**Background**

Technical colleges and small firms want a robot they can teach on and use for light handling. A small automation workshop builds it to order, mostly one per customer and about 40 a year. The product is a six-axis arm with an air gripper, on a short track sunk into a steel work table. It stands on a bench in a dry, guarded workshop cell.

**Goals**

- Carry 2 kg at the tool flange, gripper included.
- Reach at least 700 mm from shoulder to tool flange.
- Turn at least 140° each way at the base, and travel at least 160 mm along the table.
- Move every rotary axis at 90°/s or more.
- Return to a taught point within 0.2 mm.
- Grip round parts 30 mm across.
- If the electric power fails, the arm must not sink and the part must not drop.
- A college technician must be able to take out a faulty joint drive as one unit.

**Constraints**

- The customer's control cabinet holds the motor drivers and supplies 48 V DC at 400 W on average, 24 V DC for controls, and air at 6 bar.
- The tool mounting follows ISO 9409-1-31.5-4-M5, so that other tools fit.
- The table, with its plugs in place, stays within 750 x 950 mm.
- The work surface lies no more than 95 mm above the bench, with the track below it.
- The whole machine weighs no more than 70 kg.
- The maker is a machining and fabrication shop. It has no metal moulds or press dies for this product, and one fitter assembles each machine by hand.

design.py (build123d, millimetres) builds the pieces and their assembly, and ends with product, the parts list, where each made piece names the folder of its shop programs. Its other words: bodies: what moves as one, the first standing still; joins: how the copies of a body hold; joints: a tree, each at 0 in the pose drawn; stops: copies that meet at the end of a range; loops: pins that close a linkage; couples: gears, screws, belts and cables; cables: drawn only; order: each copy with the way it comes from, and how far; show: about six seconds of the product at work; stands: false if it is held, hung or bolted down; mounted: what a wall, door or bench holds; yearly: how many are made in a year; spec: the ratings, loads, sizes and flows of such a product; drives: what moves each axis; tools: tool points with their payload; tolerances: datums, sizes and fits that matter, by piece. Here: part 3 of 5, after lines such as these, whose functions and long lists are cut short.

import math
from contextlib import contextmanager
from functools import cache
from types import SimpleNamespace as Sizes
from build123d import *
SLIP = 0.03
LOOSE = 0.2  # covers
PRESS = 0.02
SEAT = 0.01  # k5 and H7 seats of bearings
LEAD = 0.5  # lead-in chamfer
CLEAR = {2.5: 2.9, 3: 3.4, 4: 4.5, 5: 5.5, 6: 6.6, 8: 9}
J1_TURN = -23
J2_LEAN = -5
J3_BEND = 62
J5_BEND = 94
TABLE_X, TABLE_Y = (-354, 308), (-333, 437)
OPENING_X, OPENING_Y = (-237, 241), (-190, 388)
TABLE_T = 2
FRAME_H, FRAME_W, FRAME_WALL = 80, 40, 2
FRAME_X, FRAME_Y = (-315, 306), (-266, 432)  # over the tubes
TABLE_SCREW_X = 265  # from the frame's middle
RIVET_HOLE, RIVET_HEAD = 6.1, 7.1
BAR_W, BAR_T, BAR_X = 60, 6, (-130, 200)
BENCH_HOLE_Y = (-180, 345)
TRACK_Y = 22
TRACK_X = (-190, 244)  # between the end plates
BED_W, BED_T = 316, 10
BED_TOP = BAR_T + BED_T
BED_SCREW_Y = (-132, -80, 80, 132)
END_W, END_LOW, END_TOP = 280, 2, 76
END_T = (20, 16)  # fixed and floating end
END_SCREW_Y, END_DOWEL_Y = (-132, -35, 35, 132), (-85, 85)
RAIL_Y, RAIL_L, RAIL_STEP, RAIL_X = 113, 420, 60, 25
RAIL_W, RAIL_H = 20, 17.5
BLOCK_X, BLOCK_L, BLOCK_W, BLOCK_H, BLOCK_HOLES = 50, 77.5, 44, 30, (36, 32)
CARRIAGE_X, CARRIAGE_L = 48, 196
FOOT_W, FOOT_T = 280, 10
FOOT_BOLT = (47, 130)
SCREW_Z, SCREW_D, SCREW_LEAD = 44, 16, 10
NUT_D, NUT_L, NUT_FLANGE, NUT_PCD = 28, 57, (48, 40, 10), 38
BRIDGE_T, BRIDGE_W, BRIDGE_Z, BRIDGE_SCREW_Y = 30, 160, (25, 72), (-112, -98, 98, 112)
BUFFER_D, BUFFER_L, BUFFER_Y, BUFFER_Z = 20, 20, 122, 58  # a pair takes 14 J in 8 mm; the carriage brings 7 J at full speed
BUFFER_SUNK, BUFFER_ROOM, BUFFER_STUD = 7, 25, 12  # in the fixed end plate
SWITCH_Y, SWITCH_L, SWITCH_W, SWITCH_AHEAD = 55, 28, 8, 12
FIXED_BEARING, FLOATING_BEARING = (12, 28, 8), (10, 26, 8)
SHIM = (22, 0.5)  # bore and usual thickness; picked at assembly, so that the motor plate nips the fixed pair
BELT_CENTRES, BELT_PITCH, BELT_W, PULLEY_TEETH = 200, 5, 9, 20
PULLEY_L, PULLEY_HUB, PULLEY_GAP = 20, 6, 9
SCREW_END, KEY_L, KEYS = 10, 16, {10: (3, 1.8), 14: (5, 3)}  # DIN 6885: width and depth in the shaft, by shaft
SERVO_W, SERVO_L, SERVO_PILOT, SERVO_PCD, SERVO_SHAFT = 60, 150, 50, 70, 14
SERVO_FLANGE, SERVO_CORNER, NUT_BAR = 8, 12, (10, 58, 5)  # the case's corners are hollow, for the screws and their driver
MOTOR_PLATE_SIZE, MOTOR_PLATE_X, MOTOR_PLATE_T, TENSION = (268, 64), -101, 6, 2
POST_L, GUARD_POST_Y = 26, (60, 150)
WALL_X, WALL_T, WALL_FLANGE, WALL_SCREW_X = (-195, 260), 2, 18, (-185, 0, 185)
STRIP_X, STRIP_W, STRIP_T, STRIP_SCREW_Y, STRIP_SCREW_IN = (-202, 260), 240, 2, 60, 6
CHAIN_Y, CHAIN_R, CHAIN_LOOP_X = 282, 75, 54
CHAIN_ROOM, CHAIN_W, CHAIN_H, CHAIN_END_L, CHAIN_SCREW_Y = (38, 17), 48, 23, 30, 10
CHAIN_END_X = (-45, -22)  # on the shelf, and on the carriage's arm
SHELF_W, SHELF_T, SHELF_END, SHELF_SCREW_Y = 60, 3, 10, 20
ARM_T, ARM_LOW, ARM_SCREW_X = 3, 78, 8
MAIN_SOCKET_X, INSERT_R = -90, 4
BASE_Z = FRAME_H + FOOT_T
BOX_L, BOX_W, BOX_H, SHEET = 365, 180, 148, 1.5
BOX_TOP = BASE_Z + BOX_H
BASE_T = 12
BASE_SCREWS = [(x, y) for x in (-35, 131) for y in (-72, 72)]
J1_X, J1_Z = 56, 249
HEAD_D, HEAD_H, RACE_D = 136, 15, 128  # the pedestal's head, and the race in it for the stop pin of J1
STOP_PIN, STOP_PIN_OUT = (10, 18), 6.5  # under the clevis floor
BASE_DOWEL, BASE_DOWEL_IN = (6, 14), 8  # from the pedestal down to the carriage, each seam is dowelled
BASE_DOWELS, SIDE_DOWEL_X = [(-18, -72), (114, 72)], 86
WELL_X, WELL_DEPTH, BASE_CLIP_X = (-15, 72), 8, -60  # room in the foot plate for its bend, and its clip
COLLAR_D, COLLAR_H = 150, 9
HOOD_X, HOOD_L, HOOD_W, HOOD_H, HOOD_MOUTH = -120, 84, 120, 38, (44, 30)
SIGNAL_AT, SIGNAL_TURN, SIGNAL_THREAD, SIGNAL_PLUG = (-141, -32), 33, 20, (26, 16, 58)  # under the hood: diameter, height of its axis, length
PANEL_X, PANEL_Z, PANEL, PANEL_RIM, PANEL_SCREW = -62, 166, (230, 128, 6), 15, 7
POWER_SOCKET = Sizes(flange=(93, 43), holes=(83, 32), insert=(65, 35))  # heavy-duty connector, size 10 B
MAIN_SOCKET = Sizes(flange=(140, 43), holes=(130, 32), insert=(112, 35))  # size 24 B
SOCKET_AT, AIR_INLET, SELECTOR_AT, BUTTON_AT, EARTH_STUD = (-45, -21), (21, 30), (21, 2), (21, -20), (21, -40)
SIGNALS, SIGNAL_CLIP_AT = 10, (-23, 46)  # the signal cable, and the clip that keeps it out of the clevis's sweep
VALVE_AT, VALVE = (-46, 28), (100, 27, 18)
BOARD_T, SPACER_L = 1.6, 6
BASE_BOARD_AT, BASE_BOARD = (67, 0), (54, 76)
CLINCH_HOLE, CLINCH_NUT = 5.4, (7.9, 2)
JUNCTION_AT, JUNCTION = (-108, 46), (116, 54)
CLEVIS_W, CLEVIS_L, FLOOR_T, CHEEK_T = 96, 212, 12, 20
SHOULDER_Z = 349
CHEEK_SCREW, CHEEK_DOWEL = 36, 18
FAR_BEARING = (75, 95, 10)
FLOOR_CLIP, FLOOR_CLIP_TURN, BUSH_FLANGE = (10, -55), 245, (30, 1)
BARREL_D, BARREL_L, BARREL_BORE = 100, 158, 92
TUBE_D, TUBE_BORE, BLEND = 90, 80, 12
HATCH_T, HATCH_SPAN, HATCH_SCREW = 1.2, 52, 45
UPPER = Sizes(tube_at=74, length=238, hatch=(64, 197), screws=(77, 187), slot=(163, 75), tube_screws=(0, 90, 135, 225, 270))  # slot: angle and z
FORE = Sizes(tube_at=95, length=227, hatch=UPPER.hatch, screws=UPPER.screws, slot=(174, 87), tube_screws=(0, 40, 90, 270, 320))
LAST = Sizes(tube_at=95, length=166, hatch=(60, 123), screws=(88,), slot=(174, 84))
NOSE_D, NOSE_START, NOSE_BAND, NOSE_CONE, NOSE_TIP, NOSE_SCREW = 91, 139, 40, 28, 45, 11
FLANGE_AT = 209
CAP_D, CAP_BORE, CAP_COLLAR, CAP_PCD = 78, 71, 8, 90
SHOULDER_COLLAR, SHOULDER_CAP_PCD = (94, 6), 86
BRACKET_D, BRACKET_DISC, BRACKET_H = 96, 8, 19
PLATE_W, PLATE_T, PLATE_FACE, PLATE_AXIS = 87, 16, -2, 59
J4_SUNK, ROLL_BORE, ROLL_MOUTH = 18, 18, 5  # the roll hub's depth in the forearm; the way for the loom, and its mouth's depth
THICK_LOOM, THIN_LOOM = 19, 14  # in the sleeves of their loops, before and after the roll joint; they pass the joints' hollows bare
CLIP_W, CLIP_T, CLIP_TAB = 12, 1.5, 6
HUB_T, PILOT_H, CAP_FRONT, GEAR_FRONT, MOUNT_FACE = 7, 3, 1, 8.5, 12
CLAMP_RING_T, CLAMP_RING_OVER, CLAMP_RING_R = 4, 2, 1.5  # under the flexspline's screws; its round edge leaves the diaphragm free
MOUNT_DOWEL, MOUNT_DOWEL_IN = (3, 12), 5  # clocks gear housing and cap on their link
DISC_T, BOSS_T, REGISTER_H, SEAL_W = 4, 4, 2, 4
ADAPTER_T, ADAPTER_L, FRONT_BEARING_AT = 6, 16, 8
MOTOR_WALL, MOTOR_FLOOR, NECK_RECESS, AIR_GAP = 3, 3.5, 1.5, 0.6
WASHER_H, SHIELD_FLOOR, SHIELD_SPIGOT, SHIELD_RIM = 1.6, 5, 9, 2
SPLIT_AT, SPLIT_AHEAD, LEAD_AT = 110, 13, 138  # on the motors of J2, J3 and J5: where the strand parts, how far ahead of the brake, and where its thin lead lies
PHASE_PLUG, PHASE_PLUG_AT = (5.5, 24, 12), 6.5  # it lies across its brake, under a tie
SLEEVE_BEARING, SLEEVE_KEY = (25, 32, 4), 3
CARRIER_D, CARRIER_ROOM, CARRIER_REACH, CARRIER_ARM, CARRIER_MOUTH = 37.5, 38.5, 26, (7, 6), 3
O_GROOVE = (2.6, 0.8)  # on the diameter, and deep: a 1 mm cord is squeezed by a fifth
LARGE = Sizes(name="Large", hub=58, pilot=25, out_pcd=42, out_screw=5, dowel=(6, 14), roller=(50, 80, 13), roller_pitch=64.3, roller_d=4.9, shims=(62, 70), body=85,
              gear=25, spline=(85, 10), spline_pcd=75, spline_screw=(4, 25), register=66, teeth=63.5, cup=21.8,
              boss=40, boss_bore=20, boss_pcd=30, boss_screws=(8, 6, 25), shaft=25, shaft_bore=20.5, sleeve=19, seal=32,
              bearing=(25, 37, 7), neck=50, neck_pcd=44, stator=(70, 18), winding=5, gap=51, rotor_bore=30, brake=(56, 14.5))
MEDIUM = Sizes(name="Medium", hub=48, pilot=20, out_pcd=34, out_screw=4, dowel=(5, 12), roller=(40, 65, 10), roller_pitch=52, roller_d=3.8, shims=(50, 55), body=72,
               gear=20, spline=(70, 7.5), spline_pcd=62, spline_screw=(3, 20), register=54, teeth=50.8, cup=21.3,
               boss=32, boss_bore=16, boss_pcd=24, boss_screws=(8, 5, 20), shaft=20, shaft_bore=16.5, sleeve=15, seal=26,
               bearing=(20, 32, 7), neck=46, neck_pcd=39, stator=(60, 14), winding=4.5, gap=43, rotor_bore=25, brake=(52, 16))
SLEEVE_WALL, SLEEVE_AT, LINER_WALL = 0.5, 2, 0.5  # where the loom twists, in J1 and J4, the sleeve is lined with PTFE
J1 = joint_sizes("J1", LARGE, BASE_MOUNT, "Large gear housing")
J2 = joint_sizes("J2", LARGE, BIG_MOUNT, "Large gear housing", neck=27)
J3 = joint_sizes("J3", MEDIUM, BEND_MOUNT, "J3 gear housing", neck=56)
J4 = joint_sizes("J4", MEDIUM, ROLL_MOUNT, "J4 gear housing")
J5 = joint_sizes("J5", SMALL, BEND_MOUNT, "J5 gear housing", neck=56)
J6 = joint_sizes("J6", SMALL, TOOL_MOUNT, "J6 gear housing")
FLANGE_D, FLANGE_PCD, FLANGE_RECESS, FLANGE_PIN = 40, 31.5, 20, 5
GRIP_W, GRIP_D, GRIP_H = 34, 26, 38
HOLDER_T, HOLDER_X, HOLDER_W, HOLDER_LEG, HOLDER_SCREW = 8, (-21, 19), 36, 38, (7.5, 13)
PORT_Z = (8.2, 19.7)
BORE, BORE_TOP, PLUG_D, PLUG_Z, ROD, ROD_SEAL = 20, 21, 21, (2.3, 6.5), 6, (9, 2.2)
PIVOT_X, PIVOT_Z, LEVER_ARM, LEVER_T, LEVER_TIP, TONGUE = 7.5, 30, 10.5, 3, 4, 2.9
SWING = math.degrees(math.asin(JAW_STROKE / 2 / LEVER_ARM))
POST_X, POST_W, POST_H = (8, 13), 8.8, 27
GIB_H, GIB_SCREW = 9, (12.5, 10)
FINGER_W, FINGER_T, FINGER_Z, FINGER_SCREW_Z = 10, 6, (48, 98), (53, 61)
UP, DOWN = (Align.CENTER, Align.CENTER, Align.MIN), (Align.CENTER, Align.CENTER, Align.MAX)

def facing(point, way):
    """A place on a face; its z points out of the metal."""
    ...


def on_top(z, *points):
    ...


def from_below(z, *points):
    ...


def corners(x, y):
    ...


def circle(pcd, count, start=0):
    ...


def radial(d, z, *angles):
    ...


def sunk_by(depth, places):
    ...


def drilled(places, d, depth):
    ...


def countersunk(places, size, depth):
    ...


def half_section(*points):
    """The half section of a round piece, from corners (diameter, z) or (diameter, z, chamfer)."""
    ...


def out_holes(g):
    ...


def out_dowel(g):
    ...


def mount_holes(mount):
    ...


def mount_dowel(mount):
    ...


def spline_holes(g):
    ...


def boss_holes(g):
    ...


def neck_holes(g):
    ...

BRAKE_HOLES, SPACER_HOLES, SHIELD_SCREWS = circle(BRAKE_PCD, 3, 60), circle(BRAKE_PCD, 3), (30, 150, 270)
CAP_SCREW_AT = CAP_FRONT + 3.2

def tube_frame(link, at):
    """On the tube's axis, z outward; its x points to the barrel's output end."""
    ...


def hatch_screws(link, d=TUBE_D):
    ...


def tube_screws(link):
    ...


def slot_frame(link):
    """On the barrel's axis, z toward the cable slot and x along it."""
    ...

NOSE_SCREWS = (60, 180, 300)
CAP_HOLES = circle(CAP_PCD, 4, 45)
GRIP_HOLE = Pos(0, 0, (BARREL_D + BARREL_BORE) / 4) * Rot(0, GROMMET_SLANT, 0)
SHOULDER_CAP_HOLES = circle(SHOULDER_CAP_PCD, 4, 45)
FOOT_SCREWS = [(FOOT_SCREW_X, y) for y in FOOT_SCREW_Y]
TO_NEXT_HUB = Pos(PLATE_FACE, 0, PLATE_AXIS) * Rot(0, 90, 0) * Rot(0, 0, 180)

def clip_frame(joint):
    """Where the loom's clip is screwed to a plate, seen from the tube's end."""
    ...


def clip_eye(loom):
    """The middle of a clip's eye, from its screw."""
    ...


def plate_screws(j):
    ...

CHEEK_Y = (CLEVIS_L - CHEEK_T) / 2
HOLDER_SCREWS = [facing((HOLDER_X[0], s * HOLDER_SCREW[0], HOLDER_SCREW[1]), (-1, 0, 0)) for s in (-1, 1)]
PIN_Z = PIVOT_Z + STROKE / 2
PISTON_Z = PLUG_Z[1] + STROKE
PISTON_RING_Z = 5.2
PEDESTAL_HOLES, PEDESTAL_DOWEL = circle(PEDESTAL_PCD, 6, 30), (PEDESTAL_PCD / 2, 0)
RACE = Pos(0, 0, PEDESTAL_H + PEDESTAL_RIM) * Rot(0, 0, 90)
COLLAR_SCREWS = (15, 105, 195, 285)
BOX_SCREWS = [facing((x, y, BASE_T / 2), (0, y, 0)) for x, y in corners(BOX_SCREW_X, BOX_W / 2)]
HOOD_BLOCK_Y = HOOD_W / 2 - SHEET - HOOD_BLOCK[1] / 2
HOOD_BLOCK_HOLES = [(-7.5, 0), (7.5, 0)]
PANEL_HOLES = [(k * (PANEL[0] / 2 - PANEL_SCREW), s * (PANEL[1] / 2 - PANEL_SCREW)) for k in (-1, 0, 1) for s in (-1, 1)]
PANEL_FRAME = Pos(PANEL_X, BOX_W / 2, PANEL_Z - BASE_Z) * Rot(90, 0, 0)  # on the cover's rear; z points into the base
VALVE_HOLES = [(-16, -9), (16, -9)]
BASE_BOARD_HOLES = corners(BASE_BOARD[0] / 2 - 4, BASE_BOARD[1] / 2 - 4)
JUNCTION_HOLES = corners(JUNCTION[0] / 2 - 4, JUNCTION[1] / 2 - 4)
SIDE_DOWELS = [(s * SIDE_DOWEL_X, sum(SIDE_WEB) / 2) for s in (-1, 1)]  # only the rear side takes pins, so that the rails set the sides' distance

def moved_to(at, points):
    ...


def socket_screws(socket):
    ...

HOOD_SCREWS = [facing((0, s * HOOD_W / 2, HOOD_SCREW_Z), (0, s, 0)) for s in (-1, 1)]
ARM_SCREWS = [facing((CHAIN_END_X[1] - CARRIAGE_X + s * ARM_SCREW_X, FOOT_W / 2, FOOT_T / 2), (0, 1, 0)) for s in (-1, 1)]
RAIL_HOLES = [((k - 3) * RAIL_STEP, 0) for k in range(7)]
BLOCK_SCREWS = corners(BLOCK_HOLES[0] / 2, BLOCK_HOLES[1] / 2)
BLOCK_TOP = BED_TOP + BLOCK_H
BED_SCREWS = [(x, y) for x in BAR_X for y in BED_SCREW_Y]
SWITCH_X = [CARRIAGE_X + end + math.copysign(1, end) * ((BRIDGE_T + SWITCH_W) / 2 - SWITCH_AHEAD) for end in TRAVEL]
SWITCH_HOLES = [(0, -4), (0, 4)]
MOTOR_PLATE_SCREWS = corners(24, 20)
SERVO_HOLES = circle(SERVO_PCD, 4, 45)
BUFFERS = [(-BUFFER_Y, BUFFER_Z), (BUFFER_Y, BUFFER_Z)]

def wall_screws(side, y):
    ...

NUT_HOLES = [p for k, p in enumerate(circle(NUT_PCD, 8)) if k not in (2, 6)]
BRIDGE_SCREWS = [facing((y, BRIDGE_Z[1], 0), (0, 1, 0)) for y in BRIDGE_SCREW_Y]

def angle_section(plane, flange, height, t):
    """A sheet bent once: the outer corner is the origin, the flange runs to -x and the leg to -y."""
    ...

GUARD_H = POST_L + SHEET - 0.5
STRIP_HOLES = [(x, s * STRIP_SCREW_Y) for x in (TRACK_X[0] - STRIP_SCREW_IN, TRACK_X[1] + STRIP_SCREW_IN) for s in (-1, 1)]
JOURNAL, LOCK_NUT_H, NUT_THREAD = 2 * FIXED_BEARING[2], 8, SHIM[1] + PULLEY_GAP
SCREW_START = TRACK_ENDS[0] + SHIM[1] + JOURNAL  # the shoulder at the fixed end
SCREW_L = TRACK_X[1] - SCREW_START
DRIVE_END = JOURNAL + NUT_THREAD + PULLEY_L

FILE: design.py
def key_frame(shaft):
    """The floor of a keyway, seen from the hub's end of its pulley; it lies a quarter turn from the set screw."""
    return Plane((0, shaft / 2 - KEYS[shaft][1], PULLEY_L / 2), x_dir=(0, 0, 1), z_dir=(0, 1, 0)).location


def keyway(pulley, shaft):
    with BuildSketch(Plane(pulley * key_frame(shaft))) as way:
        SlotOverall(KEY_L + 0.1, KEYS[shaft][0])
    return way.sketch


def make_key(shaft):
    with BuildPart() as key:
        with BuildSketch():
            SlotOverall(KEY_L, KEYS[shaft][0])
        extrude(amount=KEYS[shaft][0])
    return key.part


def make_ball_screw():
    # Its ends are machined to order; its track is drawn plain
    d, far = FIXED_BEARING[0], FLOATING_BEARING[0] + SEAT
    with BuildPart() as screw:
        revolve(half_section((0, -DRIVE_END), (SCREW_END - PRESS, -DRIVE_END, LEAD), (SCREW_END - PRESS, -JOURNAL - NUT_THREAD), (d, -JOURNAL - NUT_THREAD, LEAD), (d, 0), (SCREW_D, 0, LEAD),
                             (SCREW_D, SCREW_L, 1), (far, SCREW_L), (far, SCREW_L + 9, LEAD), (0, SCREW_L + 9)), Axis.Z)
        with Locations((SCREW_END / 2 - 0.5, 0, -DRIVE_END)):
            Box(2, SCREW_END, PULLEY_L, align=(Align.MIN, Align.CENTER, Align.MIN), mode=Mode.SUBTRACT)  # flat for the set screw
        extrude(keyway(Pos(0, 0, PULLEY_L - DRIVE_END) * Rot(180, 0, 0), SCREW_END), amount=SCREW_END, mode=Mode.SUBTRACT)
    return screw.part


def make_ball_nut():
    d, flats, t = NUT_FLANGE
    with BuildPart() as nut:
        with BuildSketch():
            Circle(d / 2)
            Rectangle(d, flats, mode=Mode.INTERSECT)
        extrude(amount=t)
        Cylinder((NUT_D - SLIP) / 2, NUT_L - t, align=DOWN)
        Hole(SCREW_D / 2 + 0.03)
        drilled(on_top(t, *NUT_HOLES), CLEAR[5], t)
    return nut.part


def make_shim():
    with BuildPart() as shim:
        Cylinder((FIXED_BEARING[1] - LOOSE) / 2, SHIM[1], align=UP)
        Hole(SHIM[0] / 2)
    return shim.part


PULLEY_R = PULLEY_TEETH * BELT_PITCH / (2 * math.pi)


def make_pulley(bore):
    """HTD 5M; the hub's end is the origin."""
    r, flange = PULLEY_R - 0.57, 1.5
    with BuildPart() as pulley:
        with BuildSketch(Plane.XY.offset(PULLEY_HUB)):
            Circle(r)
            with PolarLocations(r, PULLEY_TEETH, 180 / PULLEY_TEETH):
                SlotOverall(4.4, 3.2, mode=Mode.SUBTRACT)
        extrude(amount=PULLEY_L - PULLEY_HUB)
        with Locations((0, 0, PULLEY_HUB), (0, 0, PULLEY_L - flange)):
            Cylinder(18, flange, align=UP)
        Cylinder(12, PULLEY_HUB, align=UP)
        Hole(bore / 2)
        key, sunk = KEYS[bore]
        Box(key + PRESS, bore / 2 - sunk + key + 0.2, PULLEY_L, align=(Align.CENTER, Align.MIN, Align.MIN), mode=Mode.SUBTRACT)
        drilled(radial(24, PULLEY_HUB / 2, 0), 4, 12)
    return pulley.part


def make_belt():
    """It lies round pulleys at the origin and at BELT_CENTRES along x."""
    arc = math.pi * PULLEY_R

    def point(s, out):
        turn, s = divmod(s, BELT_CENTRES + arc)
        a, r = max(s - BELT_CENTRES, 0) / PULLEY_R, PULLEY_R + out
        x, y = min(s, BELT_CENTRES) + r * math.sin(a), r * math.cos(a)
        return (BELT_CENTRES - x, -y) if turn else (x, y)

    tooth = [(-1.7, -0.6), (-1.3, -1.6), (-0.6, -2.5), (0.6, -2.5), (1.3, -1.6), (1.7, -0.6)]
    teeth = round(2 * (BELT_CENTRES + arc) / BELT_PITCH)
    with BuildPart() as belt:
        with BuildSketch():
            with Locations((BELT_CENTRES / 2, 0)):
                SlotCenterToCenter(BELT_CENTRES, 2 * (PULLEY_R + 1.2))
            Polygon(*[point((k + 0.5) * BELT_PITCH + along, out) for k in range(teeth) for along, out in tooth][::-1], align=None, mode=Mode.SUBTRACT)
        extrude(amount=BELT_W / 2, both=True)
    return belt.part


def make_servo_case():
    """Its flange is at the origin, and its shaft points to +z."""
    with BuildPart() as case:
        with BuildSketch():
            RectangleRounded(SERVO_W, SERVO_W, 3)
        extrude(amount=-SERVO_FLANGE)
        with BuildSketch() as body:
            Rectangle(SERVO_W, SERVO_W)
            chamfer(body.vertices(), 9)
            with Locations(*SERVO_HOLES):
                Circle(SERVO_CORNER / 2, mode=Mode.SUBTRACT)
        extrude(amount=-SERVO_L)
        Cylinder(SERVO_PILOT / 2, 3, align=UP)
        with Locations((-SERVO_W / 2, 0, 30 - SERVO_L)):
            Box(14, 24, 30, align=(Align.MAX, Align.CENTER, Align.CENTER))  # plug of power, brake and encoder
        drilled(on_top(3, (0, 0)), SERVO_SHAFT + 0.1, 23)
        drilled(on_top(0, *SERVO_HOLES), CLEAR[5], SERVO_FLANGE)
    return case.part


def make_servo_shaft():
    with BuildPart() as shaft:
        revolve(half_section((0, -19.9), (SERVO_SHAFT, -19.9), (SERVO_SHAFT, 30, LEAD), (0, 30)), Axis.Z)
        with Locations((SERVO_SHAFT / 2 - 0.5, 0, 8)):
            Box(2, SERVO_SHAFT, 22, align=(Align.MIN, Align.CENTER, Align.MIN), mode=Mode.SUBTRACT)
        extrude(keyway(Pos(0, 0, PULLEY_GAP), SERVO_SHAFT), amount=SERVO_SHAFT, mode=Mode.SUBTRACT)
    return shaft.part


def make_buffer():
    with BuildPart() as buffer:
        revolve(half_section((0, -BUFFER_STUD), (6, -BUFFER_STUD), (6, 0), (BUFFER_D, 0), (BUFFER_D, BUFFER_L, 1), (0, BUFFER_L)), Axis.Z)
    return buffer.part


def make_end_switch():
    with BuildPart() as switch:
        Box(SWITCH_W, SWITCH_L, SWITCH_W, align=UP)
        countersunk(on_top(SWITCH_W, *SWITCH_HOLES), 3, SWITCH_W)
    return switch.part


CHAIN_SCREWS = [(0, -CHAIN_SCREW_Y), (0, CHAIN_SCREW_Y)]
CHAIN_FLOOR = (CHAIN_H - CHAIN_ROOM[1]) / 2
SHELF_TOP = BAR_T + SHELF_T
ARM_TOP, ARM_Y = SHELF_TOP + 2 * CHAIN_R, TRACK_Y + FOOT_W / 2
SHELF_SCREWS = [(x, CHAIN_Y + s * SHELF_SCREW_Y) for x in BAR_X for s in (-1, 1)]


def make_chain_end():
    """The cables are tied to it."""
    with BuildPart() as end:
        Box(CHAIN_END_L, CHAIN_W, CHAIN_H, align=UP)
        with Locations((0, 0, CHAIN_FLOOR)):
            Box(CHAIN_END_L, CHAIN_ROOM[0], CHAIN_H, align=UP, mode=Mode.SUBTRACT)
        countersunk(on_top(CHAIN_FLOOR, *CHAIN_SCREWS), 4, CHAIN_FLOOR)
    return end.part


def make_chain_shelf():
    """The chain's lower run lies on it."""
    with BuildPart() as shelf:
        with BuildSketch():
            with Locations((sum(BAR_X) / 2, CHAIN_Y)):
                RectangleRounded(BAR_X[1] - BAR_X[0] + 2 * SHELF_END, SHELF_W, 4)
        extrude(amount=SHELF_T)
        drilled(on_top(SHELF_T, *SHELF_SCREWS), CLEAR[4], SHELF_T)
        drilled(on_top(SHELF_T, *moved_to((CHAIN_END_X[0], CHAIN_Y), CHAIN_SCREWS)), CLINCH_HOLE, SHELF_T)
    return shelf.part


def make_chain_arm():
    """Carries the chain's moving end; its origin is the middle of its outer bend, and it reaches along -y."""
    with BuildPart() as arm:
        extrude(angle_section(Plane.YZ, CHAIN_Y + CHAIN_W / 2 - ARM_Y, ARM_TOP - ARM_LOW, ARM_T), amount=CHAIN_END_L / 2, both=True)
        drilled([facing((s * ARM_SCREW_X, 0, FRAME_H + FOOT_T / 2 - ARM_TOP), (0, 1, 0)) for s in (-1, 1)], CLEAR[5], ARM_T)
        drilled(on_top(0, *moved_to((0, ARM_Y - CHAIN_Y), CHAIN_SCREWS)), CLINCH_HOLE, ARM_T)
    return arm.part


# ---------------------------------------------------------------- table

FRAME_MIDDLE = (sum(FRAME_X) / 2, sum(FRAME_Y) / 2)
FRAME_SIZE = (FRAME_X[1] - FRAME_X[0], FRAME_Y[1] - FRAME_Y[0])
TABLE_HOLES = moved_to(FRAME_MIDDLE, corners(TABLE_SCREW_X, (FRAME_SIZE[1] - FRAME_W) / 2))


def make_table_top():
    with BuildPart() as top:
        with BuildSketch():
            for (x0, x1), (y0, y1), mode in ((TABLE_X, TABLE_Y, Mode.ADD), (OPENING_X, OPENING_Y, Mode.SUBTRACT)):
                with Locations((x0, y0)):
                    RectangleRounded(x1 - x0, y1 - y0, 2, align=Align.MIN, mode=mode)
        extrude(amount=TABLE_T)
        drilled(on_top(TABLE_T, *TABLE_HOLES), CLEAR[4], TABLE_T)
    return top.part


MAIN_SOCKET_FRAME = Plane((MAIN_SOCKET_X - FRAME_MIDDLE[0], FRAME_W / 2, 0), x_dir=(1, 0, 0), z_dir=(0, 1, 0)).location


def make_frame_tube(length, holes=False, socket=False):
    """Mitred; it lies along x, with its long side at +y."""
    with BuildPart() as tube:
        with BuildSketch(Plane.YZ):
            RectangleRounded(FRAME_W, FRAME_H, 2 * FRAME_WALL)
            RectangleRounded(FRAME_W - 2 * FRAME_WALL, FRAME_H - 2 * FRAME_WALL, FRAME_WALL, mode=Mode.SUBTRACT)
        extrude(amount=length / 2, both=True)
        with BuildSketch():
            Trapezoid(length + 2, FRAME_W + 2, 45, rotation=180)
        extrude(amount=FRAME_H, both=True, mode=Mode.INTERSECT)
        if holes:
            with Locations(*on_top(FRAME_H / 2, (-TABLE_SCREW_X, 0), (TABLE_SCREW_X, 0))):
                CounterSinkHole(RIVET_HOLE / 2, RIVET_HEAD / 2, FRAME_WALL, 90)
        if socket:
            with BuildSketch(Plane(MAIN_SOCKET_FRAME)):
                RectangleRounded(*MAIN_SOCKET.insert, INSERT_R)
            extrude(amount=-FRAME_W, mode=Mode.SUBTRACT)
            with Locations(*[MAIN_SOCKET_FRAME * p for p in on_top(0, *socket_screws(MAIN_SOCKET))]):
                CounterSinkHole(RIVET_HOLE / 2, RIVET_HEAD / 2, FRAME_WALL, 90)
    return tube.part


BAR_Y = (FRAME_Y[0] + FRAME_W, FRAME_Y[1] - FRAME_W)


def make_cross_bar():
    """Carries the track, and takes the M8 bolts of the bench."""
    with BuildPart() as bar:
        with Locations((0, sum(BAR_Y) / 2, 0)):
            Box(BAR_W, BAR_Y[1] - BAR_Y[0], BAR_T, align=UP)
        drilled(on_top(BAR_T, *[(0, TRACK_Y + y) for y in BED_SCREW_Y]), 6, BAR_T)
        drilled(on_top(BAR_T, *[(0, y) for y in BENCH_HOLE_Y]), CLEAR[8], BAR_T)
        drilled(on_top(BAR_T, *[(0, y) for _, y in SHELF_SCREWS[:2]]), 4, BAR_T)
    return bar.part


# ---------------------------------------------------------------- frames of the axes

TURN = Pos(J1_X, 0, 0) * Rot(0, 0, J1_TURN)
FLOOR = TURN * Pos(0, 0, J1_Z)
SHOULDER = TURN * Pos(0, 0, SHOULDER_Z) * Rot(-90, 0, 0) * Rot(0, 0, -90)
J1.at, J1.out = Pos(J1_X, 0, J1_Z) * Rot(180, 0, 0), FLOOR * Rot(180, 0, 0)
J2.out = SHOULDER * Pos(0, 0, CHEEK_T - CLEVIS_L / 2)
J2.at = J2.out * Rot(0, 0, J2_LEAN)

UPPER.at = J2.at * Pos(0, 0, MOUNT_FACE)
UPPER.end = UPPER.at * tube_frame(UPPER, UPPER.length)
J3.out = UPPER.end * TO_NEXT_HUB
J3.at = J3.out * Rot(0, 0, -J3_BEND)
FORE.at = J3.at * Pos(0, 0, MOUNT_FACE)
FORE.end = FORE.at * tube_frame(FORE, FORE.length)
J4.at = FORE.end * Pos(0, 0, -J4_SUNK) * Rot(180, 0, 0)
J4.out = J4.at * Rot(0, 0, 30)
J5.out = FORE.end * TO_NEXT_HUB
J5.at = J5.out * Rot(0, 0, J5_BEND)
LAST.at = J5.at * Pos(0, 0, MOUNT_FACE)
J6.at = J6.out = LAST.at * tube_frame(LAST, LAST.length + MOUNT_FACE) * Rot(180, 0, 0)
GRIP = LAST.at * tube_frame(LAST, FLANGE_AT + HOLDER_T) * Rot(0, 0, 90)
TRACK, BASE = Pos(0, TRACK_Y, 0), Pos(0, 0, BASE_Z)
for j, bodies in ((J1, ("carriage", "clevis")), (J2, ("upper arm", "clevis")), (J3, ("forearm", "upper arm")),
                  (J4, ("forearm", "wrist")), (J5, ("last link", "wrist")), (J6, ("last link", "gripper"))):
    j.body, j.out_body = bodies
    j.rear = j.at * Rot(0, 0, -90 * (j.neck > ADAPTER_L))  # behind a long neck, the motor's leads and the plug face the loom


def point(frame, x=0, y=0, z=0):
    return (frame * Pos(x, y, z)).position


def way(frame, x=0, y=0, z=1):
    return (point(frame, x, y, z) - frame.position).normalized()


def numbers(vector, digits=3):
    return [round(v, digits) + 0.0 for v in vector]


def within(frame, places):
    return [frame * p for p in places]


def across(x, outward):
    """The frame of a flat piece that stands across the track."""
    return Plane((x, TRACK_Y, 0), x_dir=(0, outward, 0), z_dir=(outward, 0, 0)).location


# ---------------------------------------------------------------- order of assembly

PLACES, BODIES, JOINS, ORDER, STANDARD = {}, {"table": []}, [], [], {}
STEPS = [ORDER]
X, Y, Z = Vector(1, 0, 0), Vector(0, 1, 0), Vector(0, 0, 1)


@contextmanager
def aside(name):
    """What is put within is built aside, as a group."""
    STEPS.append([])
    yield
    ORDER.append({"group": name, "steps": STEPS.pop()})


def step(copies, side, travel):
    STEPS[-1].append({"put": copies} if side is None else {"put": copies, "from": numbers(side, 5), "travel": travel})


def copy_of(piece, body, place):
    PLACES.setdefault(piece, []).append(place)
    BODIES.setdefault(body, []).append(f"{piece}-{len(PLACES[piece])}")
    return BODIES[body][-1]


def put(piece, body, place, side=None, travel=60, join=None):
    """One copy comes from that side; join is (the other copy, how)."""
    name = copy_of(piece, body, place)
    step([name], side, travel)
    if join:
        JOINS.append([name, *join])
    return name


def put_unit(parts, place, side, travel=60):
    """The fixed and the moving part of a bought unit."""
    names = [copy_of(piece, body, place) for piece, body in parts]
    step(names, side, travel)
    return names


def put_each(piece, body, places, travel):
    """Each copy comes along its own z."""
    names, sides = [copy_of(piece, body, p) for p in places], {}
    for name, p in zip(names, places):
        sides.setdefault(tuple(numbers(way(p), 5)), []).append(name)
    for side, copies in sides.items():
        step(copies, side, travel)
    return names


SCREW_NAMES = {"ISO4762": "Cap screw", "ISO7380": "Button screw", "ISO10642": "Countersunk screw", "ISO4017": "Hexagon bolt", "ISO4026": "Set screw"}


def screws(size, length, body, places, standard="ISO4762", sunk=0, reach=3):
    piece = f"{SCREW_NAMES[standard]} M{size}x{length}, thread lock"
    STANDARD[piece] = f"{standard} M{size}x{length}"
    return put_each(piece, body, sunk_by(sunk, places), length + sunk + reach)


def dowels(d, length, body, places, into, inside, travel=0):
    """Pins that are pressed so far into the faces at places."""
    piece = f"Dowel {d}x{length}"
    STANDARD[piece] = f"ISO2338 {d}x{length}"
    names = put_each(piece, body, sunk_by(inside, places), inside + travel + 3)
    JOINS.extend([name, into, "press"] for name in names)
    return names


def bearing(number, inner_body, outer_body, place, side, travel=60):
    return put_unit([(f"Bearing {number} inner ring", inner_body), (f"Bearing {number} outer ring", outer_body)], place, side, travel)


def cartridge(j):
    """Builds a joint's drive, without its bearing cap. The round flexspline enters the circular spline first, and the wave generator is turned in last."""
    g, body, out, rotor = j.g, j.body, j.out_body, f"{j.name} rotor"
    back, front, size, number = way(j.at), -way(j.at), g.name, {25: 6805, 20: 6804, 15: 6902}[g.shaft]
    at, turning = lambda z: j.rear * Pos(0, 0, z), lambda z: j.out * Pos(0, 0, z)
    roller = "Large" if g is LARGE else "Medium"
    with aside(f"{j.name} output"):
        j.hub = put("Tool flange" if j is J6 else f"{size} hub", out, j.out)
        if j is not J6:
            dowels(*g.dowel, out, within(j.out, from_below(0, out_dowel(g))), j.hub, g.dowel[1] / 2)
        put(f"{roller} inner shim", out, turning(HUB_T), back, 20)
        inner, outer = put_unit([(f"{roller} crossed roller inner ring", out), (f"{roller} crossed roller outer ring", body)], at(HUB_T), back, 25)
        JOINS.append([inner, j.hub, "press"])
        put(f"{size} clamp disc", out, turning(j.disc), back, 20)
        j.flexspline = put(f"{size} flexspline", out, turning(j.disc + DISC_T), back, 20)
        put(f"{size} clamp ring", out, turning(j.disc + DISC_T + BOSS_T), back, 35)
        screws(*g.boss_screws[1:], out, within(j.out, on_top(j.disc + DISC_T + BOSS_T + CLAMP_RING_T, *boss_holes(g))))
        sleeve = put(f"{j.name} sleeve", out, turning(SLEEVE_AT), back, 70, (j.hub, "glue"))  # it cures in a jig that centres its far end
        put(f"{size} V-ring", out, turning(j.spline), back, round(j.end - j.spline + 10), (sleeve, "press"))  # it holds by its stretch
    with aside(f"{j.name} shaft"):
        shaft = put(f"{j.name} rotor shaft", rotor, at(j.spline))
        inner, outer = bearing(number, rotor, body, at(j.adapter + FRONT_BEARING_AT), front, 35)
        JOINS.append([inner, shaft, "press"])  # by a sleeve on the inner ring
    with aside(f"{j.name} input"):
        adapter = put(f"{j.name} motor adapter", body, j.at * Pos(0, 0, j.adapter))
        put(f"{size} input seal", body, at(j.adapter + REGISTER_H + 0.5 + SEAL_W) * Rot(180, 0, 0), front, 15, (adapter, "press"))
        put(f"{size} gear O-ring", body, at(j.adapter + O_GROOVE[1] / 2), front, 10)
        step([f"@{j.name} shaft"], back, round(j.motor - j.spline + 5))
        JOINS.append([outer, adapter, "glue"])
        j.wave_generator = put(f"{size} wave generator", rotor, at(j.spline), front, 20, (shaft, "press"))  # with retaining compound; the shaft's far end stands on the anvil
    with aside(f"{j.name} carrier"):
        carrier = put(f"{size} sleeve carrier", body, at(j.carrier))
        JOINS.append([bearing(6705, out, body, at(j.sleeve_end - SLEEVE_BEARING[2]), front, 15)[1], carrier, "press"])
    with aside(f"{j.name} drive"):
        j.gear_housing = put(j.housing, body, j.at)
        step([f"@{j.name} output"], front, round(j.end + 5))
        clear = lambda z: round(j.end - z + 10)  # over the sleeve's end
        put(f"{size} gear O-ring", body, at(j.spline - O_GROOVE[1] / 2), back, clear(j.spline))
        put(f"{size} circular spline", body, j.at * Pos(0, 0, j.spline), back, clear(j.spline))
        step([f"@{j.name} input"], back, clear(j.spline))
        screws(*g.spline_screw, body, within(j.at, on_top(j.adapter + ADAPTER_T, *spline_holes(g))))
        j.motor_housing = put(f"{size} motor housing", body, at(j.motor), back, clear(j.motor))
        screws(3, 10, body, within(j.rear, on_top(j.motor + MOTOR_FLOOR, *neck_holes(g))), "ISO10642")
        j.stator, _ = put_unit([(f"{size} motor stator", body), (f"{size} motor windings", body)], at(j.stack), back, clear(j.stack))
        JOINS.append([j.stator, j.motor_housing, "glue"])
        j.rotor = put(f"{size} motor rotor", rotor, at(j.stack - 2), back, clear(j.stack), (shaft, "glue"))
        JOINS.append([bearing(number, rotor, body, at(j.rear_bearing), back, clear(j.rear_bearing))[0], shaft, "glue"])  # slid on, with weak compound against creep
        put(f"{size} wave washer", body, at(j.rear_bearing + g.bearing[2]), back, clear(j.rear_bearing))
        put(f"{size} end shield", body, at(j.brake), back, clear(j.rear_bearing))
        screws(3, 8, body, within(j.rear, radial(g.stator[0] + 2 * MOTOR_WALL, j.brake - SHIELD_RIM - SHIELD_SPIGOT / 2, *SHIELD_SCREWS)), "ISO10642")
        j.brake_body, _ = put_unit([(f"{size} brake body", body), (f"{size} brake disc", rotor)], at(j.brake), back, clear(j.brake))
        screws(3, 22 if g is MEDIUM else 20, body, within(j.rear, on_top(j.spacers, *BRAKE_HOLES)))
        put(f"{size} motor code disc", rotor, at(j.motor_disc), back, clear(j.spacers), (shaft, "glue"))
        put_each("Board spacer", body, within(j.rear, on_top(j.spacers, *SPACER_HOLES)), 25)
        put("Encoder board", body, at(j.board), back, clear(j.board))
        put(f"{size} output code disc", out, turning(j.output_disc), back, 15, (sleeve, "glue"))
        step([f"@{j.name} carrier"], back, 15)
        screws(3, 12, body, within(j.rear, on_top(j.carrier + CARRIER_ARM[1], *SPACER_HOLES)))
        phase_plug = put("Phase plug", body, j.rear * Pos(-g.brake[0] / 2, 0, j.brake + PHASE_PLUG_AT), way(j.rear, -1, 0, 0), 15)
        put_tie(f"{size} plug tie", j, j.brake + PHASE_PLUG_AT, j.brake_body, phase_plug)
    with aside(f"{j.name} cap"):
        j.cap = put(j.mount.cap, body, j.at)
        put(f"{roller} output seal", body, at(CAP_FRONT), front, 30, (j.cap, "press"))


def close_cartridge(j):
    put(f"{'Large' if j.g is LARGE else 'Medium'} outer shim", j.body, j.at * Pos(0, 0, HUB_T), -way(j.at), 45)
    step([f"@{j.name} cap"], -way(j.at), 45)
    screws(3, 12 if j is J4 else 16, j.body, within(j.at, from_below(CAP_SCREW_AT, *mount_holes(j.mount))))


def mount_cartridge(j, link):
    dowels(*MOUNT_DOWEL, j.body, within(j.at, from_below(MOUNT_FACE, mount_dowel(j.mount))), link, MOUNT_DOWEL_IN)
    step([f"@{j.name} drive"], -way(j.at), round(j.end + 5))
    close_cartridge(j)


def close_link(link, body, piece):
    for turn in (0, 180):
        place = link.at * tube_frame(link, 0) * Rot(0, 0, turn)
        put(piece, body, place, way(place, 1, 0, 0), 12)
    screws(4, 6, body, within(link.at, hatch_screws(link, TUBE_D + 2 * HATCH_T)))


def grip_frame(link):
    """Where the loom passes a barrel's grommet; z points out along the loom."""
    return link.at * slot_frame(link) * GRIP_HOLE


def put_link(link, body, piece):
    put(piece, body, link.at)
    slot = link.at * slot_frame(link)
    put(f"Slot grommet {THIN_LOOM if link is LAST else THICK_LOOM}", body, slot, way(slot), 20)


def put_pads(j, body, piece, mouth):
    """Onto the floor at both ends of the groove that lies under the frame mouth; a dab of soft glue keeps each there."""
    t = j.stop.pad[1]
    for turn in (0, 180):
        put(f"{j.name} stop pad", body, mouth * Pos(0, 0, t / 2 - j.stop.groove) * Rot(turn, 0, 0) * Pos(0, 0, -t / 2), way(mouth), 10, (piece, "glue"))


def tied(piece, body, place):
    tie = copy_of(piece, body, place)
    STEPS[-1].append({"put": [tie], "in_place": "tied"})
    return tie


def put_tie(piece, j, z, *onto):
    tie = tied(piece, j.body, j.rear * Pos(0, 0, z))
    JOINS.extend([tie, other, "tie"] for other in onto)


def put_clip(loom, body, place):
    put(f"Loom clip {loom}", body, place, way(place), 15)
    screws(4, 8, body, within(place, on_top(CLIP_T, (0, 0))), reach=loom)


def put_cap(link, body, piece):
    put(piece, body, link.at * Pos(0, 0, BARREL_L), way(link.at), 50)
    screws(3, 12, body, within(link.at, on_top(BARREL_L + CAP_COLLAR, *CAP_HOLES)), sunk=3.2)


def put_plate(j, piece):
    j.plate = put(piece, j.out_body, j.out, way(j.out, 1, 0, 0), 40)
    screws(5, 20, j.out_body, within(j.out, on_top(0, *plate_screws(j))), sunk=5.5)
    put_pads(j, j.out_body, j.plate, j.out)


def hang_link(j, group):
    step([f"@{group}"], way(j.out), 30)
    screws(4, 25, j.out_body, within(j.out, from_below(-PLATE_T, *out_holes(j.g))))


for j in (J1, J2, J3, J4, J5, J6):
    cartridge(j)

with aside("piston"):
    piston = put("Gripper piston", "piston", GRIP * Pos(0, 0, PISTON_Z))
    put("Piston magnet", "piston", GRIP * Pos(0, 0, PISTON_Z), -way(GRIP), 10, (piston, "glue"))
    put("Piston O-ring", "piston", GRIP * Pos(0, 0, PISTON_Z + PISTON_RING_Z), -way(GRIP), 12)
with aside("plug"):
    put("Gripper plug", "gripper", GRIP * Pos(0, 0, PLUG_Z[0]))
    put("Plug O-ring", "gripper", GRIP * Pos(0, 0, sum(PLUG_Z) / 2), -way(GRIP), 10)
HANDS = {"right": GRIP, "left": GRIP * Rot(0, 0, 180)}
with aside("gripper"):
    body = put("Gripper body", "gripper", GRIP)
    put("Rod seal", "gripper", GRIP * Pos(0, 0, BORE_TOP + ROD_SEAL[1]) * Rot(180, 0, 0), -way(GRIP), 30, (body, "press"))
    step(["@piston"], -way(GRIP), 40)
    step(["@plug"], -way(GRIP), 12)
    put("Plug circlip", "gripper", GRIP * Pos(0, 0, PLUG_Z[0] - 1), -way(GRIP), 8)
    for side, hand in HANDS.items():
        put("Gripper lever", f"{side} lever", hand * Pos(PIVOT_X, TONGUE / 2 + 0.07 + LEVER_T, PIVOT_Z) * Rot(90, 0, 0) * Rot(0, 0, -SWING), way(GRIP), 20)
    dowels(3, 24, "gripper", [GRIP * facing((s * PIVOT_X, GRIP_D / 2, PIVOT_Z), (0, 1, 0)) for s in (-1, 1)], body, 25)
    dowels(2.5, 8, "piston", [GRIP * facing((0, 4, PIN_Z), (0, 1, 0))], piston, 8, 10)
    for side, hand in HANDS.items():
        put("Gripper jaw", f"{side} jaw", hand * Pos(0, 0, GRIP_H), way(hand, 0, 1, 0), 25)
    for side, hand in HANDS.items():
        put("Gripper gib", "gripper", hand * Pos(0, 0, GRIP_H), way(hand, 0, 1, 0), 15)
    screws(2.5, 14, "gripper", within(GRIP, on_top(GRIP_H + GIB_H, *corners(*GIB_SCREW))))
    for side, hand in HANDS.items():
        finger = put("Gripper finger", f"{side} jaw", hand * Rot(90, 0, 0), way(hand, 1, 0, 0), 15)
        put("Finger pad", f"{side} jaw", hand * Rot(90, 0, 0), way(hand, -1, 0, 0), 10, (finger, "glue"))
        screws(3, 12, f"{side} jaw", [hand * facing((POST_X[1] + FINGER_T, 0, z), (1, 0, 0)) for z in FINGER_SCREW_Z])
    ELBOWS = [GRIP * Plane((GRIP_W / 2, 0, z), x_dir=(0, 1, 0), z_dir=(1, 0, 0)).location for z in PORT_Z]
    put_each("Air elbow", "gripper", ELBOWS, 10)

with aside("last link"):
    put_link(LAST, "last link", "Last link")
    mount_cartridge(J5, "Last link-1")
    mount_cartridge(J6, "Last link-1")
    put_cap(LAST, "last link", "Wrist cap")
    nose = LAST.at * tube_frame(LAST, NOSE_START)
    put("Nose", "last link", nose, way(nose), 80)
    screws(3, 8, "last link", within(nose, radial(NOSE_D, NOSE_SCREW, *NOSE_SCREWS)), "ISO10642")
    close_link(LAST, "last link", "Short hatch")
with aside("J4 cartridge"):
    step(["@J4 drive"], None, 0)
    close_cartridge(J4)
with aside("wrist base"):
    J4.plate = put("Wrist bracket base", "wrist", FORE.end)
    put_pads(J4, "wrist", J4.plate, J4.at * Pos(0, 0, -J4_SUNK) * Rot(0, 0, 45))
with aside("forearm"):
    put_link(FORE, "forearm", "Forearm")
    mount_cartridge(J3, "Forearm-1")
    step(["@J4 cartridge"], way(FORE.end), round(J4.end + 25))
    screws(5, 12, "forearm", within(FORE.at, tube_screws(FORE)), "ISO10642")  # all in one half of the tube: they draw the cap against its seat, and it unbolts
    put_cap(FORE, "forearm", "Elbow cap")
    close_link(FORE, "forearm", "Long hatch")
    put("J4 liner", "wrist", J4.out * Pos(0, 0, J4.sleeve_end), way(FORE.end), round(J4.end + 25))
    put("Loom guide", "wrist", J4.out * Pos(0, 0, -PILOT_H), way(FORE.end), 25)
    step(["@wrist base"], way(FORE.end), 30)
    screws(4, 16, "wrist", within(FORE.end, on_top(BRACKET_DISC, *circle(MEDIUM.out_pcd, 6, 30))), sunk=BRACKET_DISC + 10)
    put_plate(J5, "Wrist bracket plate")
with aside("elbow bracket"):
    put("Elbow bracket base", "upper arm", UPPER.end)
    put_plate(J3, "Elbow bracket plate")
    screws(6, 20, "upper arm", within(UPPER.end, from_below(0, *FOOT_SCREWS)))
with aside("upper arm"):
    put_link(UPPER, "upper arm", "Upper arm")
    mount_cartridge(J2, "Upper arm-1")
    put_tie("Motor cable tie", J2, J2.brake - SPLIT_AHEAD - 6, J2.motor_housing)  # with the plug's tie, it keeps the cables off the shoulder cap, which stands still
    _, far_outer = bearing(6815, "clevis", "upper arm", UPPER.at * Pos(0, 0, BARREL_L - FAR_BEARING[2]), way(UPPER.at), 35)
    JOINS.append([far_outer, "Upper arm-1", "press"])
    step(["@elbow bracket"], way(UPPER.end), 35)
    JOINS.append(["Elbow bracket base-1", "Upper arm-1", "glue"])  # retaining compound takes the play out for good; nothing that wears lies behind it
    screws(5, 10, "upper arm", within(UPPER.at, tube_screws(UPPER)), "ISO10642")
    close_link(UPPER, "upper arm", "Long hatch")

PEDESTAL = BASE * Pos(J1_X, 0, BASE_T)
SHOULDER_CLIP = FLOOR * Pos(*FLOOR_CLIP, FLOOR_T) * Rot(0, 0, FLOOR_CLIP_TURN)
with aside("floor"):
    J1.plate = put("Clevis floor", "clevis", FLOOR)
    put("Stop pin", "clevis", FLOOR * Pos(0, J1.stop.r, -STOP_PIN_OUT), -Z, 15, (J1.plate, "press"))
    put("Floor bush", "clevis", FLOOR * Pos(0, 0, FLOOR_T), Z, 15, (J1.plate, "press"))
with aside("drive cheek"):
    J2.plate = put("Drive cheek", "clevis", J2.out * Pos(0, 0, -CHEEK_T))
    put_pads(J2, "clevis", J2.plate, J2.out)
with aside("shoulder"):
    put("Pedestal", "carriage", PEDESTAL)
    put_pads(J1, "carriage", "Pedestal-1", PEDESTAL * RACE)
    mount_cartridge(J1, "Pedestal-1")
    put("Collar", "carriage", Pos(J1_X, 0, BOX_TOP), Z, 25)
    screws(4, 6, "carriage", within(Pos(J1_X, 0, BOX_TOP), radial(HEAD_D - 0.1 + 2 * 6, COLLAR_H / 2, *COLLAR_SCREWS)), "ISO4026")
    put("J1 liner", "clevis", J1.out * Pos(0, 0, J1.sleeve_end), Z, round(J1.end + 10))
    step(["@floor"], Z, 20)
    screws(5, 16, "clevis", within(FLOOR, on_top(FLOOR_T, *out_holes(LARGE))), sunk=5.5)
    put_clip(THICK_LOOM, "clevis", SHOULDER_CLIP)
    for side in (-1, 1):
        if side < 0:
            step(["@drive cheek"], Z, 20)
        else:
            step(["@upper arm"], way(SHOULDER), 20)
            screws(5, 25, "clevis", within(J2.out, from_below(-CHEEK_T, *out_holes(LARGE))), sunk=5.5)
            put("Bearing cheek", "clevis", SHOULDER * Pos(0, 0, CLEVIS_L / 2 - CHEEK_T), way(SHOULDER), 40)
        dowels(6, 20, "clevis", within(FLOOR, from_below(0, *[(s * CHEEK_DOWEL, side * CHEEK_Y) for s in (-1, 1)])), J1.plate, 20)
        screws(6, 25, "clevis", within(FLOOR, from_below(0, *[(s * CHEEK_SCREW, side * CHEEK_Y) for s in (-1, 1)])))
    put("Shoulder cap", "clevis", SHOULDER * Pos(0, 0, CLEVIS_L / 2), way(SHOULDER), 45)
    screws(3, 10, "clevis", within(SHOULDER, on_top(CLEVIS_L / 2 + SHOULDER_COLLAR[1], *SHOULDER_CAP_HOLES)), sunk=3.2)

HOOD, INSIDE, FOOT = Pos(HOOD_X, 0, BOX_TOP), BASE * PANEL_FRAME, Pos(CARRIAGE_X, TRACK_Y, FRAME_H)
VALVE_PLACE, BASE_BOARD_PLACE = INSIDE * Pos(*VALVE_AT), INSIDE * Pos(*BASE_BOARD_AT, SPACER_L) * Rot(0, 0, 180)
PLUG, INLET, BUTTON, STUD, SIGNAL_CLIP = within(INSIDE, from_below(-PANEL[2], SOCKET_AT, AIR_INLET, BUTTON_AT, EARTH_STUD, SIGNAL_CLIP_AT))
SELECTOR, SIGNAL = INSIDE * Pos(*SELECTOR_AT), Pos(*SIGNAL_AT, BOX_TOP) * Rot(0, 0, SIGNAL_TURN)
BASE_CLIP = BASE * Pos(BASE_CLIP_X, -clip_eye(THICK_LOOM)[0], BASE_T) * Rot(0, 0, 90)
JUNCTION_PLACE = BASE * Pos(*JUNCTION_AT, BASE_T + SPACER_L)
with aside("connector plate"):
    put("Connector plate", "carriage", INSIDE * Pos(0, 0, -PANEL[2]))
    put("Power socket", "carriage", PLUG, Y, 25)
    screws(4, 10, "carriage", within(PLUG, on_top(4, *socket_screws(POWER_SOCKET))))
    put("Air inlet", "carriage", INLET, Y, 20)
    put("Brake selector", "carriage", SELECTOR, -Y, 30)
    put("Brake release button", "carriage", BUTTON, Y, 25)
    screws(5, 12, "carriage", [STUD], "ISO4017")
    put("Earth nut", "carriage", INSIDE * Pos(*EARTH_STUD), -Y, 10)
    put("Gripper valve", "carriage", VALVE_PLACE, -Y, 10)
    screws(3, 22, "carriage", within(VALVE_PLACE, on_top(VALVE[2], *VALVE_HOLES)))
    put_each("Board spacer", "carriage", within(BASE_BOARD_PLACE, on_top(-SPACER_L, *BASE_BOARD_HOLES)), 12)
    put("Base board", "carriage", BASE_BOARD_PLACE, -Y, 20)
    screws(3, 6, "carriage", within(BASE_BOARD_PLACE, on_top(BOARD_T, *BASE_BOARD_HOLES)))
with aside("cover"):
    cover = put("Base cover", "carriage", BASE)
    JOINS.extend([nut, cover, "press"] for nut in put_each("Clinch nut", "carriage", within(INSIDE, on_top(SHEET, *PANEL_HOLES)), 5))
    put("Signal socket", "carriage", SIGNAL, Z, 15)
    put("Signal socket nut", "carriage", SIGNAL * Pos(0, 0, -SHEET - 5), -Z, 12)
    for side in (-1, 1):
        put("Hood block", "carriage", HOOD * Pos(0, side * HOOD_BLOCK_Y, 0), Z, 10)
        screws(3, 10, "carriage", within(HOOD, from_below(-SHEET, *moved_to((0, side * HOOD_BLOCK_Y), HOOD_BLOCK_HOLES))))
with aside("hood"):
    hood = put("Cable hood", "carriage", HOOD)
    put("Hood edge guard", "carriage", HOOD * Plane.YZ.offset(HOOD_L / 2).location, -Z, 40, (hood, "clamp"))
with aside("robot"):
    put("Base plate", "carriage", BASE)
    put_clip(THICK_LOOM, "carriage", BASE_CLIP)
    dowels(*BASE_DOWEL, "carriage", [PEDESTAL * Pos(*PEDESTAL_DOWEL), *from_below(BASE_Z, *BASE_DOWELS)], "Base plate-1", BASE_DOWEL_IN)
    put_each("Board spacer", "carriage", within(JUNCTION_PLACE, on_top(-SPACER_L, *JUNCTION_HOLES)), 12)
    put("Junction board", "carriage", JUNCTION_PLACE, Z, 20)
    screws(3, 6, "carriage", within(JUNCTION_PLACE, on_top(BOARD_T, *JUNCTION_HOLES)))
    step(["@cover"], Z, 60)
    screws(4, 8, "carriage", within(BASE, BOX_SCREWS), "ISO7380")
    step(["@shoulder"], Z, 160)
    screws(6, 16, "carriage", within(BASE * Pos(J1_X, 0, 0), from_below(0, *PEDESTAL_HOLES)), sunk=6.5)
    put("Foot plate", "carriage", FOOT, -Z, 10)
    screws(6, 16, "carriage", from_below(FRAME_H, *BASE_SCREWS), sunk=6.2)

ENDS, BRIDGE = (across(TRACK_X[0], -1), across(TRACK_X[1], 1)), across(CARRIAGE_X, 1)
MOTOR_PLATE = ENDS[0] * Pos(0, SCREW_Z, END_T[0])
SERVO = MOTOR_PLATE * Pos(-BELT_CENTRES, 0, 0)
SCREW = Plane((SCREW_START, TRACK_Y, SCREW_Z), x_dir=Z, z_dir=X).location
SIDES = [TRACK * Pos(CARRIAGE_X, side * RAIL_Y, BLOCK_TOP) * Rot(0, 0, 90 - 90 * side) for side in (-1, 1)]
with aside("ball screw"):
    put_unit([("Ball screw", "track screw")], SCREW, None)
    put("Ball nut", "carriage", BRIDGE * Pos(0, SCREW_Z, BRIDGE_T / 2), X, 260)
    put("Nut bridge", "carriage", BRIDGE, -X, 300)
    screws(5, 20, "carriage", within(BRIDGE, on_top(BRIDGE_T / 2 + NUT_FLANGE[2], *moved_to((0, SCREW_Z), NUT_HOLES))))
    floating_inner, floating_outer = bearing(6000, "track screw", "table", SCREW * Pos(0, 0, SCREW_L), X, 15)
    JOINS.append([floating_inner, "Ball screw-1", "press"])
for end, name, sunk in zip(ENDS, ("Fixed end plate", "Floating end plate"), (BUFFER_SUNK, 0)):
    with aside(name):
        put(name, "table", end)
        put_each("Track buffer", "table", within(end, from_below(sunk, *BUFFERS)), 25)
with aside("track"):
    put("Track bed", "table", TRACK)
    for side in (-1, 1):
        rail = TRACK * Pos(RAIL_X, side * RAIL_Y, BED_TOP)
        put("Profile rail", "table", rail, Z, 10)
        screws(5, 16, "table", within(rail, on_top(RAIL_H, *RAIL_HOLES)), sunk=8.5)
        for end in (-1, 1):
            put("Rail block", "carriage", rail * Pos(CARRIAGE_X - RAIL_X + end * BLOCK_X, 0, 0), X * end, 220)
    for x in SWITCH_X:
        put("End switch", "table", TRACK * Pos(x, SWITCH_Y, BED_TOP), Z, 10)
        screws(3, 16, "table", within(TRACK, on_top(BED_TOP + SWITCH_W, *moved_to((x, SWITCH_Y), SWITCH_HOLES))), "ISO10642")
    for place in SIDES:
        put("Carriage side", "carriage", place, Z, 10)
        screws(5, 10, "carriage", within(place, on_top(4.5, *[p for x in (-BLOCK_X, BLOCK_X) for p in moved_to((x, 0), BLOCK_SCREWS)])))
    dowels(*BASE_DOWEL, "carriage", within(SIDES[1], on_top(FRAME_H - BLOCK_TOP, *SIDE_DOWELS)), "Carriage side-2", BASE_DOWEL_IN)
    step(["@ball screw"], Z, 70)
    screws(6, 20, "carriage", within(BRIDGE, BRIDGE_SCREWS), sunk=6)
    for end, name in zip(ENDS, ("Fixed end plate", "Floating end plate")):
        dowels(5, 16, "table", within(end, on_top(0, *[(y, BAR_T + BED_T / 2) for y in END_DOWEL_Y])), "Track bed-1", 8)
        step([f"@{name}"], way(end), 65)
        screws(5, 20, "table", within(end, on_top(10, *[(y, BAR_T + BED_T / 2) for y in END_SCREW_Y])))
    for k in (1, 2):
        bearing(7001, "track screw", "table", SCREW * Pos(0, 0, -k * FIXED_BEARING[2]), -X, 55)
    put("Bearing shim", "table", SCREW * Pos(0, 0, -JOURNAL - SHIM[1]), -X, 40)
    put("Screw lock nut", "track screw", SCREW * Pos(0, 0, -JOURNAL - LOCK_NUT_H), -X, 35)
    put("Motor plate", "table", MOTOR_PLATE, -X, 35)
    screws(5, 16, "table", within(MOTOR_PLATE, on_top(MOTOR_PLATE_T, *MOTOR_PLATE_SCREWS)))
    names = [copy_of("Track servo case", "table", SERVO), copy_of("Track servo shaft", "track rotor", SERVO * Rot(0, 0, 90))]
    step(names, X, 35)
    put_each("Nut bar", "table", within(SERVO, on_top(MOTOR_PLATE_T, *[(x, 0) for x, _ in SERVO_HOLES[:2]])), 10)
    screws(5, 20, "table", within(SERVO, from_below(-SERVO_FLANGE, *SERVO_HOLES)))
    for piece, body, place, shaft in (("Screw pulley", "track screw", MOTOR_PLATE, SCREW_END), ("Motor pulley", "track rotor", SERVO, SERVO_SHAFT)):
        pulley, flat = place * Pos(0, 0, PULLEY_GAP) * Rot(0, 0, 90), shaft / 2 - 0.5
        put_each(f"{piece} key", body, [pulley * key_frame(shaft)], 10)
        put(piece, body, pulley, -X, 30)
        screws(4, 6, body, within(pulley, radial(2 * (flat + 6), PULLEY_HUB / 2, 0)), "ISO4026")
    belt = copy_of("Timing belt", "table", MOTOR_PLATE * Pos(0, 0, PULLEY_GAP + (PULLEY_L + PULLEY_HUB) / 2) * Rot(0, 0, 180))
    STEPS[-1].append({"put": [belt], "in_place": "wound"})  # endless; it slides on with the motor pulley, the servo slackened
    posts = within(MOTOR_PLATE, on_top(MOTOR_PLATE_T, *[(-y, 0) for y in GUARD_POST_Y]))
    put_each("Long spacer", "table", posts, 12)
    put("Belt guard", "table", MOTOR_PLATE * Pos(MOTOR_PLATE_X, 0, MOTOR_PLATE_T + POST_L + SHEET - GUARD_H), -X, 35)
    screws(4, 8, "table", sunk_by(-POST_L - SHEET, posts), "ISO7380")
    for side in (-1, 1):
        wall = TRACK * Pos(sum(WALL_X) / 2, side * (BED_W / 2 + WALL_T), END_TOP) * Rot(0, 0, 90 - 90 * side)
        put("Track wall", "table", wall, Z, 80)
        screws(4, 8, "table", within(TRACK, wall_screws(side, BED_W / 2 + WALL_T)), "ISO7380")


def put_chain_end(body, place, sheet, t):
    JOINS.extend([nut, sheet, "press"] for nut in put_each("Clinch nut", body, within(place, from_below(-t, *CHAIN_SCREWS)), 5))
    put("Chain end", body, place, Z, 10)
    screws(4, 10, body, within(place, on_top(CHAIN_FLOOR, *CHAIN_SCREWS)), "ISO10642")

with aside("shelf"):
    put_chain_end("table", Pos(CHAIN_END_X[0], CHAIN_Y, SHELF_TOP), put("Chain shelf", "table", Pos(0, 0, BAR_T)), SHELF_T)
with aside("chain arm"):
    put_chain_end("carriage", Pos(CHAIN_END_X[1], CHAIN_Y, ARM_TOP), put("Chain arm", "carriage", Pos(CHAIN_END_X[1], ARM_Y, ARM_TOP) * Rot(0, 0, 180)), ARM_T)

FRAME = Pos(*FRAME_MIDDLE, FRAME_H / 2)
tubes = []
for k in range(4):
    place = FRAME * Rot(0, 0, 90 * k) * Pos(0, (FRAME_SIZE[(k + 1) % 2] - FRAME_W) / 2, 0)
    tubes.append(put(("Frame rear tube", "Frame end tube", "Frame front tube", "Frame end tube")[k], "table", place, Z if k else None, 90))
JOINS.extend([tubes[k - 1], tubes[k], "weld"] for k in range(4))  # MIG
for x in BAR_X:
    bar = put("Cross bar", "table", Pos(x, 0, 0), Z, 90)
    JOINS.extend([bar, tube, "weld"] for tube in tubes[::2])
step(["@shelf"], Z, 90)
screws(4, 8, "table", on_top(SHELF_TOP, *SHELF_SCREWS), "ISO7380")
step(["@track"], Z, 90)
screws(6, 10, "table", within(TRACK, on_top(BED_TOP, *BED_SCREWS)), sunk=6, reach=70)
MAIN = FRAME * Pos(0, (FRAME_SIZE[1] - FRAME_W) / 2, 0) * MAIN_SOCKET_FRAME
JOINS.extend([nut, tubes[0], "crimp"] for nut in put_each("Rivet nut", "table", within(MAIN, on_top(0, *socket_screws(MAIN_SOCKET))), 15))
put("Main socket", "table", MAIN, Y, 25)
screws(4, 12, "table", within(MAIN, on_top(4, *socket_screws(MAIN_SOCKET))))
put("Track cover", "table", TRACK * Pos(0, 0, END_TOP), Z, 10)
screws(3, 8, "table", within(TRACK, on_top(END_TOP + STRIP_T, *STRIP_HOLES)), "ISO7380")
nuts = put_each("Rivet nut", "table", on_top(FRAME_H, *TABLE_HOLES), 15)
JOINS.extend([nut, tubes[0 if y > 0 else 2], "crimp"] for nut, (_, y) in zip(nuts, TABLE_HOLES))
put("Table top", "table", Pos(0, 0, FRAME_H), Z, 10)
screws(4, 10, "table", on_top(FRAME_H + TABLE_T, *TABLE_HOLES), "ISO7380")
step(["@robot"], Z, 20)
screws(6, 20, "carriage", within(Pos(CARRIAGE_X, TRACK_Y, 0), on_top(BASE_Z, *corners(*FOOT_BOLT))), "ISO4017")
hang_link(J3, "forearm")
hang_link(J5, "last link")
ELBOW_CLIP, WRIST_CLIP = UPPER.end * clip_frame("J3"), FORE.end * clip_frame("J5")
put_clip(THICK_LOOM, "upper arm", ELBOW_CLIP)
put_clip(THIN_LOOM, "wrist", WRIST_CLIP)
dowel_place = GRIP * from_below(-HOLDER_T, (-FLANGE_PCD / 2, 0))[0]
with aside("holder"):
    dowels(FLANGE_PIN, 10, "gripper", [dowel_place], put("Gripper holder", "gripper", GRIP), 4)
step(["@holder"], way(GRIP), 15)
screws(5, 16, "gripper", within(GRIP, on_top(0, *circle(FLANGE_PCD, 4, 45))), "ISO10642")
step(["@gripper"], way(GRIP, 1, 0, 0), 40)
screws(4, 8, "gripper", within(GRIP, HOLDER_SCREWS), "ISO10642")
step(["@connector plate"], Y, 60)
screws(4, 10, "carriage", within(INSIDE, from_below(-PANEL[2], *PANEL_HOLES)))
put_clip(SIGNALS, "carriage", SIGNAL_CLIP)
step(["@hood"], Z, 20)
screws(4, 8, "carriage", within(HOOD, HOOD_SCREWS), "ISO7380")
step(["@chain arm"], Z, 90)
screws(5, 12, "carriage", sunk_by(-ARM_T, within(FOOT, ARM_SCREWS)), "ISO4017", reach=150)


# ---------------------------------------------------------------- cables and air tubes

AIR, THIN_LEAD, POWER = 4, 3, 15
